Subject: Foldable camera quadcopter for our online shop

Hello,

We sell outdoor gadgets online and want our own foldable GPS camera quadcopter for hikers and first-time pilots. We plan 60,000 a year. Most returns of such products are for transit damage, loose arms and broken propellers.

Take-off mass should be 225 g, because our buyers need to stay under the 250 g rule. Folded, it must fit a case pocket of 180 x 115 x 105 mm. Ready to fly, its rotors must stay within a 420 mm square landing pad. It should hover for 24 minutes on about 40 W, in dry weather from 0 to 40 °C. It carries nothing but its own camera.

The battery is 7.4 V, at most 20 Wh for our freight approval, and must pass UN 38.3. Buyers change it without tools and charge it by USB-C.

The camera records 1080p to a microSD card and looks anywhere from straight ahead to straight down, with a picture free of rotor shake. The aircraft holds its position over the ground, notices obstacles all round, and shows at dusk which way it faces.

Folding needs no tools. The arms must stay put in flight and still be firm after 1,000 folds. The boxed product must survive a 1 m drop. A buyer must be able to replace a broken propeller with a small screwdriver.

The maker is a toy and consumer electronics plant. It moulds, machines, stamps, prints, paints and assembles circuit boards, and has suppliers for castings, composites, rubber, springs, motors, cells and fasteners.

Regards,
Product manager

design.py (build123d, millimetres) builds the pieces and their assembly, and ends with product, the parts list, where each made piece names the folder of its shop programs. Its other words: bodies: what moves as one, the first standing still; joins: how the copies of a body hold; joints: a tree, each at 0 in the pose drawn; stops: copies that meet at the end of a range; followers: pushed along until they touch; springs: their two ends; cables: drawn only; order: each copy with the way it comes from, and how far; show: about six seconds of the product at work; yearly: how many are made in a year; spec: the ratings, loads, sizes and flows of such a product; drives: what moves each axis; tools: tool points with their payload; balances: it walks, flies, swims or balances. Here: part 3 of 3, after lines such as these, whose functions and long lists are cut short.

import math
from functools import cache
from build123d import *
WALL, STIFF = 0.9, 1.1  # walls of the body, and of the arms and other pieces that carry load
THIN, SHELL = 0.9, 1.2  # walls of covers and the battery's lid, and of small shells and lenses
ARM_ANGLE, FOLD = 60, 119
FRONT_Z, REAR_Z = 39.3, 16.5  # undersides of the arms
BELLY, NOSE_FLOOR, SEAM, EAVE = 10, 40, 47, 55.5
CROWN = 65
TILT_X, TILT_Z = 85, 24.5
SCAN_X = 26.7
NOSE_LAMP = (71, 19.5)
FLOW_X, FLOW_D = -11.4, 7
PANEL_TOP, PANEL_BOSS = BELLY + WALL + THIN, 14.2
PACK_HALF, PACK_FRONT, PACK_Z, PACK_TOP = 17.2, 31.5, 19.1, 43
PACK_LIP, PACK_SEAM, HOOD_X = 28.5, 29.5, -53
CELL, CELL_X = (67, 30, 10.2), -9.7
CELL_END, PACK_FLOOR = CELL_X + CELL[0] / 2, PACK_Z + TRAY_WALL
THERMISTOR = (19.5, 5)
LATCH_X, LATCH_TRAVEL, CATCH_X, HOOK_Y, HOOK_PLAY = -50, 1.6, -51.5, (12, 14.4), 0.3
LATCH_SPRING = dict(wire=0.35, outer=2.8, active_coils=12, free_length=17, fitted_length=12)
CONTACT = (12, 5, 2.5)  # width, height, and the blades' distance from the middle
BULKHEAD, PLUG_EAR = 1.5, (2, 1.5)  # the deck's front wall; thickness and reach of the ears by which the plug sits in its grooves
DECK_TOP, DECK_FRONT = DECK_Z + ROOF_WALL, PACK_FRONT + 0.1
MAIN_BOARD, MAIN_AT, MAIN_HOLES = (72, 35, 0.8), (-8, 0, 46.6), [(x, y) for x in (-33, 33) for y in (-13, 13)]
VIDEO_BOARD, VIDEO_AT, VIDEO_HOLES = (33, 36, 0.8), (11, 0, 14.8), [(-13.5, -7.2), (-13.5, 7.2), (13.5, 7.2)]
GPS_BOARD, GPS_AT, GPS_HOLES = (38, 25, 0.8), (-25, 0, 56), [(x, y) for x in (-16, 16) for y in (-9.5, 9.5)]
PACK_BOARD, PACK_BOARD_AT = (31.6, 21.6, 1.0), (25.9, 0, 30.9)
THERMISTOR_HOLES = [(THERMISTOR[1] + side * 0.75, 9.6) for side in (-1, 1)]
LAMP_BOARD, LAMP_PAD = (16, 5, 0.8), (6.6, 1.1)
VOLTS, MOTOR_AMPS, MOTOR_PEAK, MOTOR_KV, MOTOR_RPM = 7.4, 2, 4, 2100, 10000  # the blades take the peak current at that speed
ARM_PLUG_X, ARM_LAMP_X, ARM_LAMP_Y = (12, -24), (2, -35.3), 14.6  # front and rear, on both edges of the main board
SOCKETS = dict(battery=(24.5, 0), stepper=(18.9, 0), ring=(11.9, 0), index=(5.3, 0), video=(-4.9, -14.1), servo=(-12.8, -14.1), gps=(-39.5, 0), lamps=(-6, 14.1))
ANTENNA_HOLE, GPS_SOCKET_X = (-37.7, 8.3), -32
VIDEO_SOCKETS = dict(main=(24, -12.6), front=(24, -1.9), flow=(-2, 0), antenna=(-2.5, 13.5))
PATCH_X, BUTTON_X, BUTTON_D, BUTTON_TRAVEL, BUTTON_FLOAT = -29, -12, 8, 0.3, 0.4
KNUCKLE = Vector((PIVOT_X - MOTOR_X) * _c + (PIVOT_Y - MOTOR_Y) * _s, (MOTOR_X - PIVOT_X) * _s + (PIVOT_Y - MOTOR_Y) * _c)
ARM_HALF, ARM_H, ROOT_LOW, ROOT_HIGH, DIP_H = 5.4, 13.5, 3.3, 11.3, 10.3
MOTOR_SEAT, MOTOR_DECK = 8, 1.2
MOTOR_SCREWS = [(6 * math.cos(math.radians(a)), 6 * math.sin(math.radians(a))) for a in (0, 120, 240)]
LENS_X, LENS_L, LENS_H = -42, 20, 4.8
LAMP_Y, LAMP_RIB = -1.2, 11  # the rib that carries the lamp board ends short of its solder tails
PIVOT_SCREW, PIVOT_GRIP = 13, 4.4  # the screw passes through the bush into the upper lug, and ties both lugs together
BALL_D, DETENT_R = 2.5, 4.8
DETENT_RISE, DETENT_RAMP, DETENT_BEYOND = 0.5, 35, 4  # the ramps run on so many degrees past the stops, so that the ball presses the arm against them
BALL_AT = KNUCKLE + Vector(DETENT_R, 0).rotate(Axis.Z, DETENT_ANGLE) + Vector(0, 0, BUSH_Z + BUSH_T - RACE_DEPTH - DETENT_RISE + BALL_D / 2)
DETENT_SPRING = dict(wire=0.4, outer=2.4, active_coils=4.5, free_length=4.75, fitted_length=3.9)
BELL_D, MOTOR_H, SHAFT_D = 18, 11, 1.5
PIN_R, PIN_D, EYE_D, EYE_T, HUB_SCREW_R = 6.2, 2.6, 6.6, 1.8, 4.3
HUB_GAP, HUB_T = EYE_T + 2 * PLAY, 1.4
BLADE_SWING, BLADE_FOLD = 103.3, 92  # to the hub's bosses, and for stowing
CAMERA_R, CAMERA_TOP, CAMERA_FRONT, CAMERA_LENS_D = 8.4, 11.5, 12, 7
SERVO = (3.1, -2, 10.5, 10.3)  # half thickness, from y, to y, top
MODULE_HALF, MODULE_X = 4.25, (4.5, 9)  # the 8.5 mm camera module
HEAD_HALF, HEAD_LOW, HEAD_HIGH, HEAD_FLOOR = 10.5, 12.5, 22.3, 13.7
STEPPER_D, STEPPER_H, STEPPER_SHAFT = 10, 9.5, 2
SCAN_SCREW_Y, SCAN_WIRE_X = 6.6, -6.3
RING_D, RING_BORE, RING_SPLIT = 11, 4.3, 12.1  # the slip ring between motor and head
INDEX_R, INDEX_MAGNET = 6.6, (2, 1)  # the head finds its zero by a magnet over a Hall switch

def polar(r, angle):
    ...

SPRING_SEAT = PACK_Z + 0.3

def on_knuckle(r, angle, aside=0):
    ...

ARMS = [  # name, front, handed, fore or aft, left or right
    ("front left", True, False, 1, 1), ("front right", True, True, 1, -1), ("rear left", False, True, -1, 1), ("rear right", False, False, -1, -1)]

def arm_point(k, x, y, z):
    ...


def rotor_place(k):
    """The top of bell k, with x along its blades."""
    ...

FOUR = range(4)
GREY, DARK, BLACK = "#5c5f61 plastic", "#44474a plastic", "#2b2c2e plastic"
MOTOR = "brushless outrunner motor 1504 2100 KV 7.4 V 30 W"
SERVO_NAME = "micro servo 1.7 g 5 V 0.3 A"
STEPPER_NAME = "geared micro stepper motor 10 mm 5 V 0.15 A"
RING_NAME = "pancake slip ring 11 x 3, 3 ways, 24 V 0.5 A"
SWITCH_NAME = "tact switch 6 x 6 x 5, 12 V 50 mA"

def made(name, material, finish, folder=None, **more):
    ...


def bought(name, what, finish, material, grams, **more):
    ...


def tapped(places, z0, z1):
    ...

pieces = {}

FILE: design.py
for entry in [
    *[made(name, "ABS", GREY) for name in ("Lower body", "Top shell", "Leg", "Battery tray", "Battery lid")],
    *[made(f"{arm[0].capitalize()} {part}", "ABS", GREY) for arm in ARMS for part in ("arm", "cover")],
    *[made(name, "ABS", DARK) for name in ("Belly panel", "Power button", "Scanner base", "Scanner hood", "Camera lower", "Camera upper")],
    *[made(name, "ABS", BLACK) for name in ("Deck", "Yoke", "Hanger", "Damper plate", "Scanner floor")],
    made("Belly lens", "PC", "#a4a7a9 plastic"),
    made("Left nose lens", "PC", "#8cc4ff plastic"),
    made("Right nose lens", "PC", "#8cc4ff plastic"),
    made("Front arm lens", "PC", "#d8e6dc plastic", "arm_lens"),
    made("Rear arm lens", "PC", "#f01010 plastic", "arm_lens"),
    made("Scanner window", "PC", "#0c0c10 plastic"),
    made("Pivot bush", "acetal (POM)", DARK, set=True),
    made("Tilt pin", "acetal (POM)", DARK),
    made("Battery latch", "acetal (POM)", GREY),
    made("Prop hub", "PA6-GF30", DARK),
    *[made(name, "PA6", DARK) for name in ("Blade CW", "Blade CCW")],
    made("Damper", "silicone", "black rubber"),
    *[made(name, "foam", "black foam") for name in ("Cell pad", "Barometer foam")],
    made("Cell insulator", "card", "card"),
    made("Detent spring", "spring steel", "steel"),
    made("Latch spring", "stainless steel 304", "stainless steel"),
    *[made(name, "FR4", "green") for name in ("Main board", "Video board", "GPS board", "Pack board", "Lamp board")],
    bought("Motor stator", MOTOR, "dark grey paint", "steel", 3.0, threads=tapped(MOTOR_SCREWS, 0, 2)),
    bought("Motor winding", MOTOR, "copper", "copper", 1.5),
    bought("Motor bearing", MOTOR, "steel", "steel", 0.12),
    bought("Motor bell", MOTOR, "aluminium", "aluminium", 3.6, threads=tapped([(0, -HUB_SCREW_R), (0, HUB_SCREW_R)], MOTOR_H, MOTOR_H - 2)),
    bought("Tilt servo", SERVO_NAME, BLACK, "plastic", 1.6),
    bought("Tilt servo shaft", SERVO_NAME, "white plastic", "plastic", 0.1),
    bought("Scan motor", STEPPER_NAME, "steel", "steel", 2.4),
    bought("Scan motor shaft", STEPPER_NAME, "steel", "steel", 0.2),
    bought("Slip ring stator", RING_NAME, BLACK, "plastic", 0.3),
    bought("Slip ring rotor", RING_NAME, BLACK, "plastic", 0.3),
    bought("Power switch", SWITCH_NAME, BLACK, "plastic", 0.2),
    bought("Power switch stem", SWITCH_NAME, BLACK, "plastic", 0.05),
    bought("Front camera", "camera module 1080p 8.5 x 8.5, 3.3 V 0.3 W", "#101014 plastic", "plastic", 0.8),
    bought("Flow camera", "optical flow camera module 8 x 8, 3.3 V 0.1 W", "#101014 plastic", "plastic", 0.4),
    bought("Range sensor", "infrared time-of-flight sensor module 3.3 V 0.1 W", BLACK, "plastic", 0.6),
    bought("Index switch", "unipolar Hall switch SOT-23, 10 mT, on flying leads, 3.3 V 5 mA", BLACK, "plastic", 0.02),  # sees 55 mT under the magnet, and under 1 mT half a turn away
    {"Index magnet": {"bought": "MAGNET {}x{}".format(*INDEX_MAGNET)}},
    bought("GPS antenna", "ceramic GPS patch antenna 15 x 15 x 4", "#d9b99b plastic", "ceramic", 3.2),
    bought("WiFi antenna", "self-adhesive 5 GHz flex antenna 20 x 6", BLACK, "plastic", 0.1),
    bought("Cell", "lithium polymer pouch cell 103067, 3.7 V 2200 mAh 10 C", "aluminium", "lithium polymer", 37),
    bought("Cell thermistor", "film NTC thermistor 100 k", "#c8862c plastic", "plastic", 0.02),
    bought("Battery socket", "blade battery socket, 2 poles, 20 A", BLACK, "plastic", 0.5),
    bought("Battery plug", "blade battery plug, 2 poles, 20 A", BLACK, "plastic", 0.5),
    {"Detent ball": {"bought": f"BALL {BALL_D}"}},
    {name: {"bought": "TAPPING 1.7x6", "finish": "blackened steel"} for name in ("Shell screw", "Damper plate screw")},
    {"Pivot screw": {"bought": f"TAPPING 1.7x{PIVOT_SCREW}", "finish": "blackened steel"}},
    {name: {"bought": "TAPPING 1.4x5", "finish": "blackened steel"} for name in ("Arm screw", "Leg screw", "Camera screw", "Yoke screw", "Scanner screw", "GPS screw")},
    {name: {"bought": "TAPPING 1.4x4"} for name in ("Main board screw", "Panel screw", "Video board screw")},
    # Motor and hub screws carry a nylon locking patch, for which the standard's name has no word
    {"Motor screw": {"bought": "ISO7045 M1.6x4", "finish": "blackened steel"}, "Hub screw": {"bought": "ISO7045 M1.6x3"}},
]:
    pieces.update(entry)


def copies(name, count, k=0):
    """The k-th set of count copies of a piece."""
    return [f"{name}-{count * k + n + 1}" for n in range(count)]


def put(names, way, travel):
    return {"put": [names] if isinstance(names, str) else names, "from": way, "travel": travel}


def cable(d, finish, *runs):
    """A cable through runs of (body, points)."""
    stops = [(body, Vector(point)) for body, points in runs for point in points]
    ways = [((b[1] - a[1]).normalized()) for a, b in zip(stops, stops[1:])]
    return {"d": d, "finish": finish, "through": [[body, list(point), list((a + b).normalized())] for (body, point), a, b in zip(stops, ways[:1] + ways, ways + ways[-1:])]}


def loom(colours, points):
    """Four 32 AWG wires laid together in the body."""
    return [cable(0.5, f"{colour} rubber", ("frame", [Vector(point) + polar(0.37, 45 + 90 * k) + (0, 0, 0.26 * (-1) ** k) for point in points])) for k, colour in enumerate(colours)]


def stowed(k, angle=BLADE_FOLD):
    """Both blades of rotor k swung back along their arm."""
    return {f"{ARMS[k][0]} blade 1": angle, f"{ARMS[k][0]} blade 2": -angle}


PARK = [154, 34, -146, -26]  # rotor angles that set the hubs across the arms, and 4 degrees on, so that the folded blades clear the roof
ABOVE, BELOW, AHEAD, BEHIND = [0, 0, 1], [0, 0, -1], [1, 0, 0], [-1, 0, 0]
ROTOR_TORQUE = 9.55 / MOTOR_KV  # N m an ampere
board_top = MAIN_AT[2] + MAIN_BOARD[2]
bodies, joints, stops, followers, springs, drives, joins, cables, arm_groups = {"frame": ["Lower body-1"]}, [], [], [], [], [], [], [], []

for k, (name, front, handed, fore, side) in enumerate(ARMS):
    # Each rotor turns the way its arm folds, so that the motor's reaction presses the arm open
    n, arm, rotor, turn = k + 1, f"{name} arm", f"{name} rotor", [0, 0, -1 if handed else 1]
    shell, cover = f"{name.capitalize()} arm-1", f"{name.capitalize()} cover-1"
    lens = f"Front arm lens-{n}" if front else f"Rear arm lens-{n - 2}"
    blades = copies("Blade CW" if handed else "Blade CCW", 2, k // 2)
    motor = [f"Motor stator-{n}", f"Motor winding-{n}", *copies("Motor bearing", 2, k)]
    leg, leg_screws = ([f"Leg-{n}"], copies("Leg screw", 2, k)) if front else ([], [])
    cover_screws = copies("Arm screw", 3, k) + copies("Motor screw", 3, k) + leg_screws
    bodies[arm] = [shell, cover, lens, f"Lamp board-{n}", f"Detent spring-{n}", *motor, *leg, *cover_screws]
    bodies[rotor] = [f"Motor bell-{n}", f"Prop hub-{n}", *copies("Hub screw", 2, k)]
    bodies[f"{name} ball"] = [f"Detent ball-{n}"]
    after = {rotor: PARK[k], **stowed(k)}
    if front:  # the leg passes the rear arm only when that is folded
        rear = ARMS[k + 2][0]
        after.update({f"{rear} rotor": PARK[k + 2], **stowed(k + 2), f"{rear} fold": FOLD})
    joints += [
        {"name": f"{name} fold", "type": "hinge", "on": "frame", "moves": arm, "at": arm_point(k, KNUCKLE.X, KNUCKLE.Y, 7), "axis": turn, "range": [0, FOLD], "after": after, "holds_by": [f"Detent ball-{n}", f"Pivot bush-{n}"]},
        {"name": f"{name} detent", "type": "slide", "on": arm, "moves": f"{name} ball", "at": arm_point(k, *BALL_AT), "axis": ABOVE, "range": [0, DETENT_RISE + 0.05]},
        {"name": rotor, "type": "hinge", "on": arm, "moves": rotor, "at": arm_point(k, 0, 0, MOTOR_SEAT + 4), "axis": turn},
    ]
    for j, blade in enumerate(blades):
        bodies[f"{name} blade {j + 1}"] = [blade]
        joints.append({"name": f"{name} blade {j + 1}", "type": "hinge", "on": rotor, "moves": f"{name} blade {j + 1}", "at": list((rotor_place(k) * Pos(PIN_R * (1 - 2 * j), 0, HUB_GAP / 2)).position), "axis": ABOVE, "range": [-BLADE_SWING, BLADE_SWING], "holds_by": "load"})
        stops += [{"joint": f"{name} blade {j + 1}", "at": at, "between": [blade, f"Prop hub-{n}"]} for at in (-BLADE_SWING, BLADE_SWING)]
    stops += [{"joint": f"{name} fold", "at": at, "between": [shell, f"Pivot bush-{n}"]} for at in (0, FOLD)]
    followers.append({"joint": f"{name} detent", "between": [f"Detent ball-{n}", f"Pivot bush-{n}"], "toward": -1})
    seat = ROOT_HIGH - THIN
    springs.append({"copy": f"Detent spring-{n}", "from": [arm, arm_point(k, BALL_AT.X, BALL_AT.Y, seat)], "to": [f"{name} ball", arm_point(k, BALL_AT.X, BALL_AT.Y, seat - DETENT_SPRING["fitted_length"])]})
    drives.append({"joint": rotor, "by": [f"Motor stator-{n}", f"Motor bell-{n}"], "rated": round(MOTOR_AMPS * ROTOR_TORQUE, 3), "peak": round(MOTOR_PEAK * ROTOR_TORQUE, 3), "speed": MOTOR_RPM * 6, "brake": False})
    joins.append([f"Lamp board-{n}", cover, "glue"])
    arm_groups += [
        {"group": f"{name} cover", "steps": [{"put": [cover]}, put(f"Lamp board-{n}", ABOVE, 10)]},
        {"group": arm, "steps": [
            {"put": [shell]}, put(motor + [f"Motor bell-{n}"], ABOVE, 20), put(lens, BELOW, 10), *[put(name, BELOW, 12) for name in leg], put(f"@{name} cover", BELOW, 50), put(cover_screws, BELOW, 15),
            put(blades, ABOVE, 10), put(f"Prop hub-{n}", ABOVE, 10), put(copies("Hub screw", 2, k), ABOVE, 10),
            put(f"Detent spring-{n}", BELOW, 12), put(f"Detent ball-{n}", BELOW, 10), put(f"Pivot bush-{n}", BELOW, 12)]},
    ]
    # Two lamp wires side by side and three phase wires above them pass round the knuckle's hub; a loop in the body gives the 13 mm that folding takes
    for j, (d, colour, z, aside, way) in enumerate([(0.6, "white", 6.85, -0.31, -0.4), (0.6, "blue", 6.85, 0.31, 0.4), (0.9, "red", 7.65, 0, -3), (0.9, "yellow", 8.6, 0, -1), (0.9, "black", 9.55, 0, 3)]):
        low, up = FRONT_Z if front else REAR_Z, (0, 0.65, 1.45, 2.4, 3.35)[j]
        if j < 2:
            start = [(LENS_X - LAMP_PAD[0], LAMP_Y - LAMP_BOARD[2] - 0.3, THIN + LAMP_BOARD[1] / 2 + (2 * j - 1) * LAMP_PAD[1]), (-54, -2.3 + aside, 3.6 + 1.6 * j), (-63, -2.6 + aside, z)]
        else:
            start = [(-8, j - 3, 8.6), (-13, j - 3, 8.4), (-16, 1.6 + 0.5 * (j - 3), z - 0.5 * (j - 2)), (-21, 1.9, z), (-43.5, -2.2, z), (-60, -2.6, z)]
        in_arm = start + [(-72.5, -2.5 + aside, z), (-78, -1.9 + aside, z), (-83.6, 0.2 + aside, z), *[(*on_knuckle(r - aside, angle), z) for r, angle in ((4.4, 270), (4.1, 238), (4.2, 205), (6.2, 172))]]
        x = (ARM_LAMP_X if j < 2 else ARM_PLUG_X)[not front] + way * side
        if front:
            in_body = [(30, 21.5 + aside, low + z), (25, 19.3 + aside, low + z + 1.5), (21, 17.5, 52 + up), (14, 17, 53.8 + up), (7, 17.5, 53.3 + up)]
            lamp_loop = [(2.5, 17, 53.2 + up), *[Vector(-3, 18.7, 53 + up) + polar(2.7, angle) for angle in range(45, 270, 45)], (x - 2.5, 15.3, 52.2 + up)]
            in_body += [*lamp_loop, (x, ARM_LAMP_Y, board_top + 1.8)] if j < 2 else [(4.5 - up / 2, 19.6, 51 + up / 2), (x - 3, 21.3, 48.6 + up / 2), (x, 20, board_top + 1)]
        else:
            y = 19.6 + up
            in_body = [(-32 + aside, 21.2, low + z + 1), (-31.5, y, 30), (-35, y, 33), (-41.5, y, 35), (-42, y, 39.5), (-37, y, 43)]
            in_body += [(x, 19.6, 47.5), (x, 18.2, 51), (x, 15.6, 51.6), (x, ARM_LAMP_Y, board_top + 1.8)] if j < 2 else [(x - 4, y, 45.8), (x, 20.3, board_top + 0.8)]
        if j > 1:
            in_body.append((x, MAIN_BOARD[1] / 2, board_top + 1))
        cables.append(cable(d, f"{colour} plastic", (arm, [arm_point(k, *p) for p in in_arm]), ("frame", [(x, side * y, z) for x, y, z in in_body])))

# Supply rails
#   VBAT 7.4 V, 6 A in hover and 17 A at the peak: two cells > pack board (20 A fuse, protection that trips above 27 A, thermistor on the cell) > blade socket and plug > 18 AWG leads > main board J1
#   the pack goes into its bay one way only, which keys the blades; it is charged out of the aircraft, through the USB-C socket in its side
#   5 V, 2 A: step-down converter U9 on the main board, switched on by the power key and held by the controller; 3.3 V, 0.6 A: regulator U10 behind it
# Loads
#   four rotor motors, 4 A peak: six-transistor bridges on VBAT under the sensorless controllers U4 to U7, which cut out on a stall > plugs J2 to J5 > three FEP-insulated 24 AWG wires each; no encoder or brake
#   arm lamps: 5 V through the lamp transistor > plugs J12 to J15 > two 32 AWG wires each; nose lamps: plug J10, of five ways so that it can't change places with J7
#   tilt servo: 5 V and a timer output > plug J8 > three-core lead through the barrel
#   scan motor: bridges U8 and U12 on 5 V, chopped to 60% > plug J6; range sensor: 3.3 V and a serial input > plug J16 > slip ring; index switch: 3.3 V and an input > plug J17
#   GPS, compass and power key: 3.3 V, serial, I2C > plug J9; video board: 5 V and serial > plug J7
#   front and flow cameras, WiFi antenna: ribbons and coaxial lead to the video board; radio U11: wire antenna at J11
#   stop: the power key resets the four motor controllers by wire, which opens every gate, and they arm again only at zero throttle; held down, it tells the controller to drop the 5 V rail;
#   the handset stops the motors too, and pulling the battery cuts everything
plug_top = {name: (*at, board_top + 4.3) for name, at in SOCKETS.items()}
video_top = VIDEO_AT[2] + VIDEO_BOARD[2]
video_in = {name: Vector(*at, video_top + 1.2) for name, at in VIDEO_SOCKETS.items()}
for side, colour in ((1, "red"), (-1, "black")):
    y = side * CONTACT[2]
    cables.append(cable(1.5, f"{colour} rubber", ("frame", [(DECK_FRONT + BULKHEAD + PLUG_EAR[0], y, PACK_SEAM), (37, y, 30.2), (39, y, 35), (37.3, y, 45), (34.5, y, 51.5), (29.5, y, 53.2), (25.3, y, 50.3), (SOCKETS["battery"][0], y, board_top)])))
    for j, wire in enumerate(("white", "blue")):  # nose lamps
        pad = (NOSE_LAMP[0] - LAMP_PAD[0], side * (NOSE_LAMP[1] + LAMP_BOARD[2] + 0.3), NOSE_FLOOR + WALL + LAMP_BOARD[1] / 2 + LAMP_PAD[1] * (2 * j - 1))
        start = [pad, (62.5, side * 22.9, 44 + 1.5 * j), (57, side * 22.9, 46.5 + j), (50, side * 19.5, 52.5 + j), (43, side * 12.9, 54.5 + j), (30, 8 + 2 * side, 55.5 + j)]
        cables.append(cable(0.6, f"{wire} rubber", ("frame", start + [(5, 12 + side, 55.5 + j), Vector(plug_top["lamps"]) + (2.5, 0, 2.6), Vector(plug_top["lamps"]) + (1.5 * side + j - 0.5, 0, 0)])))
for y, z in THERMISTOR_HOLES:
    cables.append(cable(0.3, "black plastic", ("battery", [(THERMISTOR[0] + 2.5, y, PACK_FLOOR + 2 * CELL[2] + 0.25), (PACK_BOARD_AT[0], y, PACK_BOARD_AT[2] + z)])))
# A loop in the barrel gives the 13 mm that tilting takes
through_barrel = lambda y: [(TILT_X + x, y, TILT_Z + z) for x, z in ((-10.5, 3), (-14, 5.5), (-17, 3), (-17.5, -4), (-20.5, -6.5), (-23.5, -4), (-24, 2), (-27, 4.5), (-31, 1.5))]
in_neck = lambda angle, z: Vector(SCAN_X, 0, CROWN + z) + polar(-SCAN_WIRE_X, angle)


def to_scanner_plug(socket, u):
    """Through the crown and once round under it: a loop that lets the top shell be plugged in lying beside the body."""
    x, _ = SOCKETS[socket]
    loop = [Vector(9, 0, 60.5) + polar(8.5 - u, angle) for angle in (-45, -90, -135, 180, 135)]
    return [(SCAN_X + SCAN_WIRE_X, u, CROWN + 2), (SCAN_X + SCAN_WIRE_X, u, CROWN - 1), (19 - u, u - 2.5, 61), *loop, (7 + x / 3, 7.5 - u, 60), (x, 3.5 - u, 57.5), (x, 0.4, 53), (x, 0, board_top + 1.8)]


def gps_lead(u):
    """Forward beside the GPS board and back under it, a loop of the same kind."""
    out = [(GPS_SOCKET_X + u, 11, GPS_AT[2] - 1.5), (GPS_SOCKET_X + u, 14, 54.4), (-28 + u, 17 - u / 2, 54.2), (-19, 17 - u / 2, 53.6), (-13.5 - u / 2, 12, 52.6)]
    return out + [(-16 - u / 2, 5 + u / 2, 51.8), (-24, 2 + u / 2, 51.6), (-33, u, 52.4), (-37.5, u, 53.6), Vector(plug_top["gps"]) + (0, u, 0)]

cables += [
    cable(0.4, "orange plastic", ("camera", [(TILT_X + MODULE_X[0], -3.4, TILT_Z + 1.5), (TILT_X - 2, -3.4, TILT_Z + 1.5), (TILT_X - 7, -2, TILT_Z + 1.5)]), ("frame", through_barrel(-1.8) + [(44, -1.9, 21), (35, -1.9, 17), video_in["front"] + (2, 0, -0.3)])),
    cable(0.9, "brown rubber", ("camera", [(TILT_X - SERVO[0], 1, TILT_Z + 1.5), (TILT_X - 7, 1, TILT_Z + 1.5)]), ("frame", through_barrel(1) + [(46, -3, 28), (39.5, -6, 38), (38, -7, 49), (30, -9, 55), (0, -11.5, 57), (-10.5, -14, 54.6), plug_top["servo"]])),
    *loom(("red", "black", "green", "white"), [video_in["main"] + (2.6, 0, 0.3), (31, -12.6, 17.1), (34.3, -12, 19), (35, -11.3, 24), (35, -11.2, 38), (34.8, -11.3, 49), (27, -12, 54), (8, -13, 55.3), (-2.6, -14, 54.6), plug_top["video"]]),
    # The flow camera's ribbon and the antenna's lead are taped down, 2.5 under the pack
    cable(0.4, "orange plastic", ("frame", [(FLOW_X + 3, 0, PANEL_TOP + 3.6), (FLOW_X + 5, 0, 16.2), video_in["flow"] - (2, 0, 0.4)])),
    cable(0.8, "grey rubber", ("frame", [video_in["antenna"], (-5.5, 10.3, 16.3), (-11, 5.5, 15.9), (-17, 1.5, 15.6), (-22, 0, 12.8), (-26, 0, BELLY + WALL + 0.8)])),
    *loom(("red", "black", "green", "white"), gps_lead(-2)),
    *loom(("yellow", "blue", "grey", "orange"), gps_lead(2)),
    cable(0.5, "white rubber", ("frame", [(*ANTENNA_HOLE, board_top), (-38.3, 8.3, 50), (-41.5, 8.3, 52), (-48, 7.5, 52.5), (-53.5, 3, 52.5), (-54.5, -6.5, 52.5)])),  # quarter-wave antenna
    cable(0.8, "blue rubber", ("frame", [(SCAN_X - STEPPER_D / 2, -1, CROWN + 5), *to_scanner_plug("stepper", -1)])),
    cable(0.8, "white rubber", ("frame", [(SCAN_X - RING_D / 2, 0, CROWN + RING_SPLIT - 0.7), in_neck(180, 9), *to_scanner_plug("ring", 0)])),
    cable(0.6, "yellow rubber", ("frame", [(SCAN_X + INDEX_R, 1.45, CROWN + 11.1), in_neck(35, 10.5), in_neck(70, 9.2), in_neck(105, 8), in_neck(140, 6.5), *to_scanner_plug("index", 1)])),
    cable(0.8, "white rubber", ("head", [(SCAN_X - 3, -3.04, CROWN + 18), (SCAN_X - 4.4, -1, CROWN + 17.6), (SCAN_X - 4.8, 0, CROWN + HEAD_FLOOR)])),
]

bodies.update({
    "camera": ["Camera lower-1", "Camera upper-1", "Front camera-1", "Tilt servo-1", *copies("Camera screw", 2)],
    "head": ["Scanner floor-1", "Scanner hood-1", "Scanner window-1", "Range sensor-1", "Index magnet-1", "Scan motor shaft-1", "Slip ring rotor-1"],
    "battery": ["Battery tray-1", "Battery lid-1", *copies("Cell", 2), "Cell pad-1", "Cell insulator-1", "Cell thermistor-1", "Pack board-1", "Battery socket-1", "Latch spring-1"],
    "latch": ["Battery latch-1"],
    "button": ["Power button-1", "Power switch stem-1"],
})
joints += [
    {"name": "tilt", "type": "hinge", "on": "frame", "moves": "camera", "at": [TILT_X, 0, TILT_Z], "axis": [0, 1, 0], "range": [0, 90]},
    {"name": "scan", "type": "hinge", "on": "frame", "moves": "head", "at": [SCAN_X, 0, CROWN + STEPPER_H], "axis": ABOVE},
    {"name": "battery", "type": "slide", "on": "frame", "moves": "battery", "at": [0, 0, PACK_SEAM], "axis": BEHIND, "range": [0, 95], "comes_out": True, "after": {"latch": LATCH_TRAVEL}, "holds_by": ["Battery latch-1", "Lower body-1"]},
    {"name": "latch", "type": "slide", "on": "battery", "moves": "latch", "at": [LATCH_X, 0, PACK_Z + 6], "axis": ABOVE, "range": [0, LATCH_TRAVEL]},
    {"name": "button", "type": "slide", "on": "frame", "moves": "button", "at": [BUTTON_X, 0, CROWN], "axis": BELOW, "range": [0, BUTTON_TRAVEL]},
]
stops += [
    {"joint": "battery", "at": 0, "between": ["Battery tray-1", "Deck-1"]},
    {"joint": "latch", "at": 0, "between": ["Battery latch-1", "Battery tray-1"]},
    {"joint": "latch", "at": LATCH_TRAVEL, "between": ["Battery latch-1", "Battery lid-1"]},
    {"joint": "button", "at": BUTTON_TRAVEL, "between": ["Power switch stem-1", "Power switch-1"]},
]
springs.append({"copy": "Latch spring-1", "from": ["battery", [LATCH_X, 0, SPRING_SEAT + LATCH_SPRING["fitted_length"]]], "to": ["latch", [LATCH_X, 0, SPRING_SEAT]]})
drives += [
    {"joint": "tilt", "by": ["Tilt servo shaft-1", "Tilt servo-1"], "rated": 0.007, "peak": 0.015, "speed": 60, "brake": False},
    {"joint": "scan", "by": ["Scan motor-1", "Scan motor shaft-1"], "rated": 0.003, "peak": 0.005, "speed": 360, "brake": False},
]
joins += [
    ["Left nose lens-1", "Lower body-1", "glue"], ["Right nose lens-1", "Lower body-1", "glue"], ["Lamp board-5", "Lower body-1", "glue"], ["Lamp board-6", "Lower body-1", "glue"],
    ["Belly lens-1", "Belly panel-1", "glue"], ["Belly lens-2", "Belly panel-1", "glue"], ["Flow camera-1", "Belly panel-1", "glue"], ["WiFi antenna-1", "Lower body-1", "glue"],
    ["Battery plug-1", "Deck-1", "glue"], ["Barometer foam-1", "Main board-1", "glue"], ["GPS antenna-1", "GPS board-1", "solder"], ["Power switch-1", "GPS board-1", "solder"],
    ["Tilt pin-1", "Yoke-1", "press"], ["Tilt pin-2", "Yoke-1", "press"], ["Front camera-1", "Camera lower-1", "glue"], ["Tilt servo-1", "Camera lower-1", "glue"],
    ["Scan motor-1", "Scanner base-1", "glue"], ["Scanner floor-1", "Scan motor shaft-1", "glue"], ["Scanner hood-1", "Scanner floor-1", "glue"], ["Scanner window-1", "Scanner hood-1", "glue"], ["Range sensor-1", "Scanner floor-1", "glue"],
    ["Index switch-1", "Scanner base-1", "glue"], ["Index magnet-1", "Scanner floor-1", "glue"], ["Slip ring stator-1", "Scan motor-1", "glue"], ["Slip ring rotor-1", "Scanner floor-1", "glue"],
    ["Battery lid-1", "Battery tray-1", "weld"],  # ultrasonic
    ["Cell-1", "Battery tray-1", "glue"], ["Cell-2", "Cell-1", "glue"], ["Cell pad-1", "Cell-2", "glue"], ["Cell insulator-1", "Cell-1", "glue"], ["Cell thermistor-1", "Cell-2", "glue"],
    ["Battery socket-1", "Pack board-1", "solder"], ["Cell-1", "Pack board-1", "solder"], ["Cell-2", "Pack board-1", "solder"],
]
order = [
    *arm_groups,
    {"group": "belly", "steps": [{"put": ["Belly panel-1"]}, put(copies("Belly lens", 2) + ["Flow camera-1"], ABOVE, 10), put("Video board-1", ABOVE, 10), put(copies("Video board screw", 3), ABOVE, 10)]},
    {"group": "camera", "steps": [{"put": ["Camera lower-1"]}, put("Front camera-1", ABOVE, 15)]},
    {"group": "yoke", "steps": [
        {"put": ["Yoke-1"]}, put("Tilt pin-1", [0, 1, 0], 10), put("Tilt pin-2", [0, -1, 0], 10), {"put": ["Tilt servo-1", "Tilt servo shaft-1"], "path": [[0, -3, 0], [20, 0, 0]]},
        put("@camera", BELOW, 20), put("Camera upper-1", ABOVE, 20), put(copies("Camera screw", 2), ABOVE, 20),
        put("Hanger-1", BEHIND, 10), put(copies("Yoke screw", 2), BEHIND, 10), put(copies("Damper", 4), ABOVE, 10)]},
    {"group": "deck", "steps": [{"put": ["Deck-1"]}, put("Battery plug-1", BELOW, 12), put("Main board-1", ABOVE, 10), put(copies("Main board screw", 4), ABOVE, 10), put("Barometer foam-1", ABOVE, 10)]},
    {"group": "hood", "steps": [{"put": ["Scanner hood-1"]}, {"put": ["Scanner window-1"], "path": [[0, 2, 0], [0, 0, -12]]}]},
    {"group": "scanner floor", "steps": [{"put": ["Scanner floor-1"]}, put("Index magnet-1", BELOW, 6), put("Range sensor-1", ABOVE, 10)]},
    {"group": "scanner", "steps": [{"put": ["Scanner base-1"]}, put(["Scan motor-1", "Scan motor shaft-1"], ABOVE, 15), put(["Slip ring stator-1", "Slip ring rotor-1"], ABOVE, 10), put("Index switch-1", ABOVE, 8), put("@scanner floor", ABOVE, 10), put("@hood", ABOVE, 15)]},
    {"group": "gps", "steps": [{"put": ["GPS board-1"]}, put("GPS antenna-1", ABOVE, 10), put(["Power switch-1", "Power switch stem-1"], ABOVE, 10)]},
    {"group": "top", "steps": [{"put": ["Top shell-1"]}, put("@scanner", ABOVE, 10), put(copies("Scanner screw", 2), BELOW, 25), put("Power button-1", BELOW, 25), put("@gps", BELOW, 25), put(copies("GPS screw", 4), BELOW, 20)]},
    {"group": "pack board", "steps": [{"put": ["Pack board-1"]}, put("Battery socket-1", AHEAD, 10)]},
    # The board slides onto the cells' tabs, which are soldered on its open face before the stack goes into the tray
    {"group": "cells", "steps": [{"put": ["Cell-1"]}, put("Cell-2", ABOVE, 15), put("Cell insulator-1", AHEAD, 10), put("@pack board", AHEAD, 10), put(["Cell thermistor-1", "Cell pad-1"], ABOVE, 10)]},
    {"group": "battery", "steps": [{"put": ["Battery tray-1"]}, put("Battery latch-1", ABOVE, 15), put("Latch spring-1", ABOVE, 15), put("@cells", ABOVE, 15), put("Battery lid-1", ABOVE, 25)]},
    {"group": "airframe", "steps": [
        {"put": ["Lower body-1"]}, put("WiFi antenna-1", ABOVE, 45), put("@belly", ABOVE, 45), put(copies("Panel screw", 4), ABOVE, 45),
        # The finished camera rises through the nose window and slides forward, its tongues over the floor; the plate goes over the dampers' tails, and the leads are plugged in the open body
        {"put": ["@yoke"], "path": [[-5.5, 0, 0], [0, 0, -5], [5.5, 0, 0], [0, 0, -12], [45, 0, 0]]}, put("Damper plate-1", ABOVE, 10), put(copies("Damper plate screw", 3), ABOVE, 12),
        put("@rear left arm", [0, 1, 0], 25), put("@rear right arm", [0, -1, 0], 25), put(copies("Pivot screw", 2, 1), BELOW, 20), put("@front left arm", ABOVE, 50), put("@front right arm", ABOVE, 50),
        put(["Lamp board-5", "Lamp board-6"], ABOVE, 12), put(["Left nose lens-1", "Right nose lens-1"], ABOVE, 12),
        put("@deck", ABOVE, 30), put("@top", ABOVE, 25), put(copies("Shell screw", 8), BELOW, 40), put(copies("Pivot screw", 2), BELOW, 20)]},
    {"put": ["@battery"]}, {**put("@airframe", AHEAD, 95), "aside": {"Battery latch-1": [0, 0, LATCH_TRAVEL]}},
]


def spin(turns, parked=False):
    return {f"{arm[0]} rotor": 360 * turns + parked * PARK[k] for k, arm in enumerate(ARMS)}


def blades_at(angle):
    return {joint: value for k in FOUR for joint, value in stowed(k, angle).items()}


def folds(end, angle):
    return {f"{end} {side} fold": angle for side in ("left", "right")}


product = {
    "name": "Folding camera quadcopter",
    "yearly": 60000,
    "pieces": pieces,
    "bodies": bodies,
    "joins": joins,
    "joints": joints,
    "stops": stops,
    "followers": followers,
    "springs": springs,
    "drives": drives,
    "cables": cables,
    "order": order,
    "balances": True,
    "tools": [{"on": "Front camera-1", "at": [TILT_X + CAMERA_FRONT, 0, TILT_Z], "payload_kg": 0}],
    "show": [
        {"move": {**spin(4), "scan": 220}, "seconds": 1, "steady": True},
        {"move": {**spin(10), "scan": 510, "tilt": 90}, "seconds": 1.3, "steady": True},
        {"move": {**spin(14, True), "scan": 720, "tilt": 0}, "seconds": 1.2},
        {"move": blades_at(BLADE_FOLD), "seconds": 0.5},
        {"move": folds("rear", FOLD), "seconds": 0.6},
        {"move": folds("front", FOLD), "seconds": 0.6},
        {"move": folds("front", 0), "seconds": 0.6},
        {"move": folds("rear", 0), "seconds": 0.5},
        {"move": blades_at(0), "seconds": 0.4},
    ],
    "spec": {"grams": 225, "volts": VOLTS, "watts": 40, "run_hours": 0.4},
}
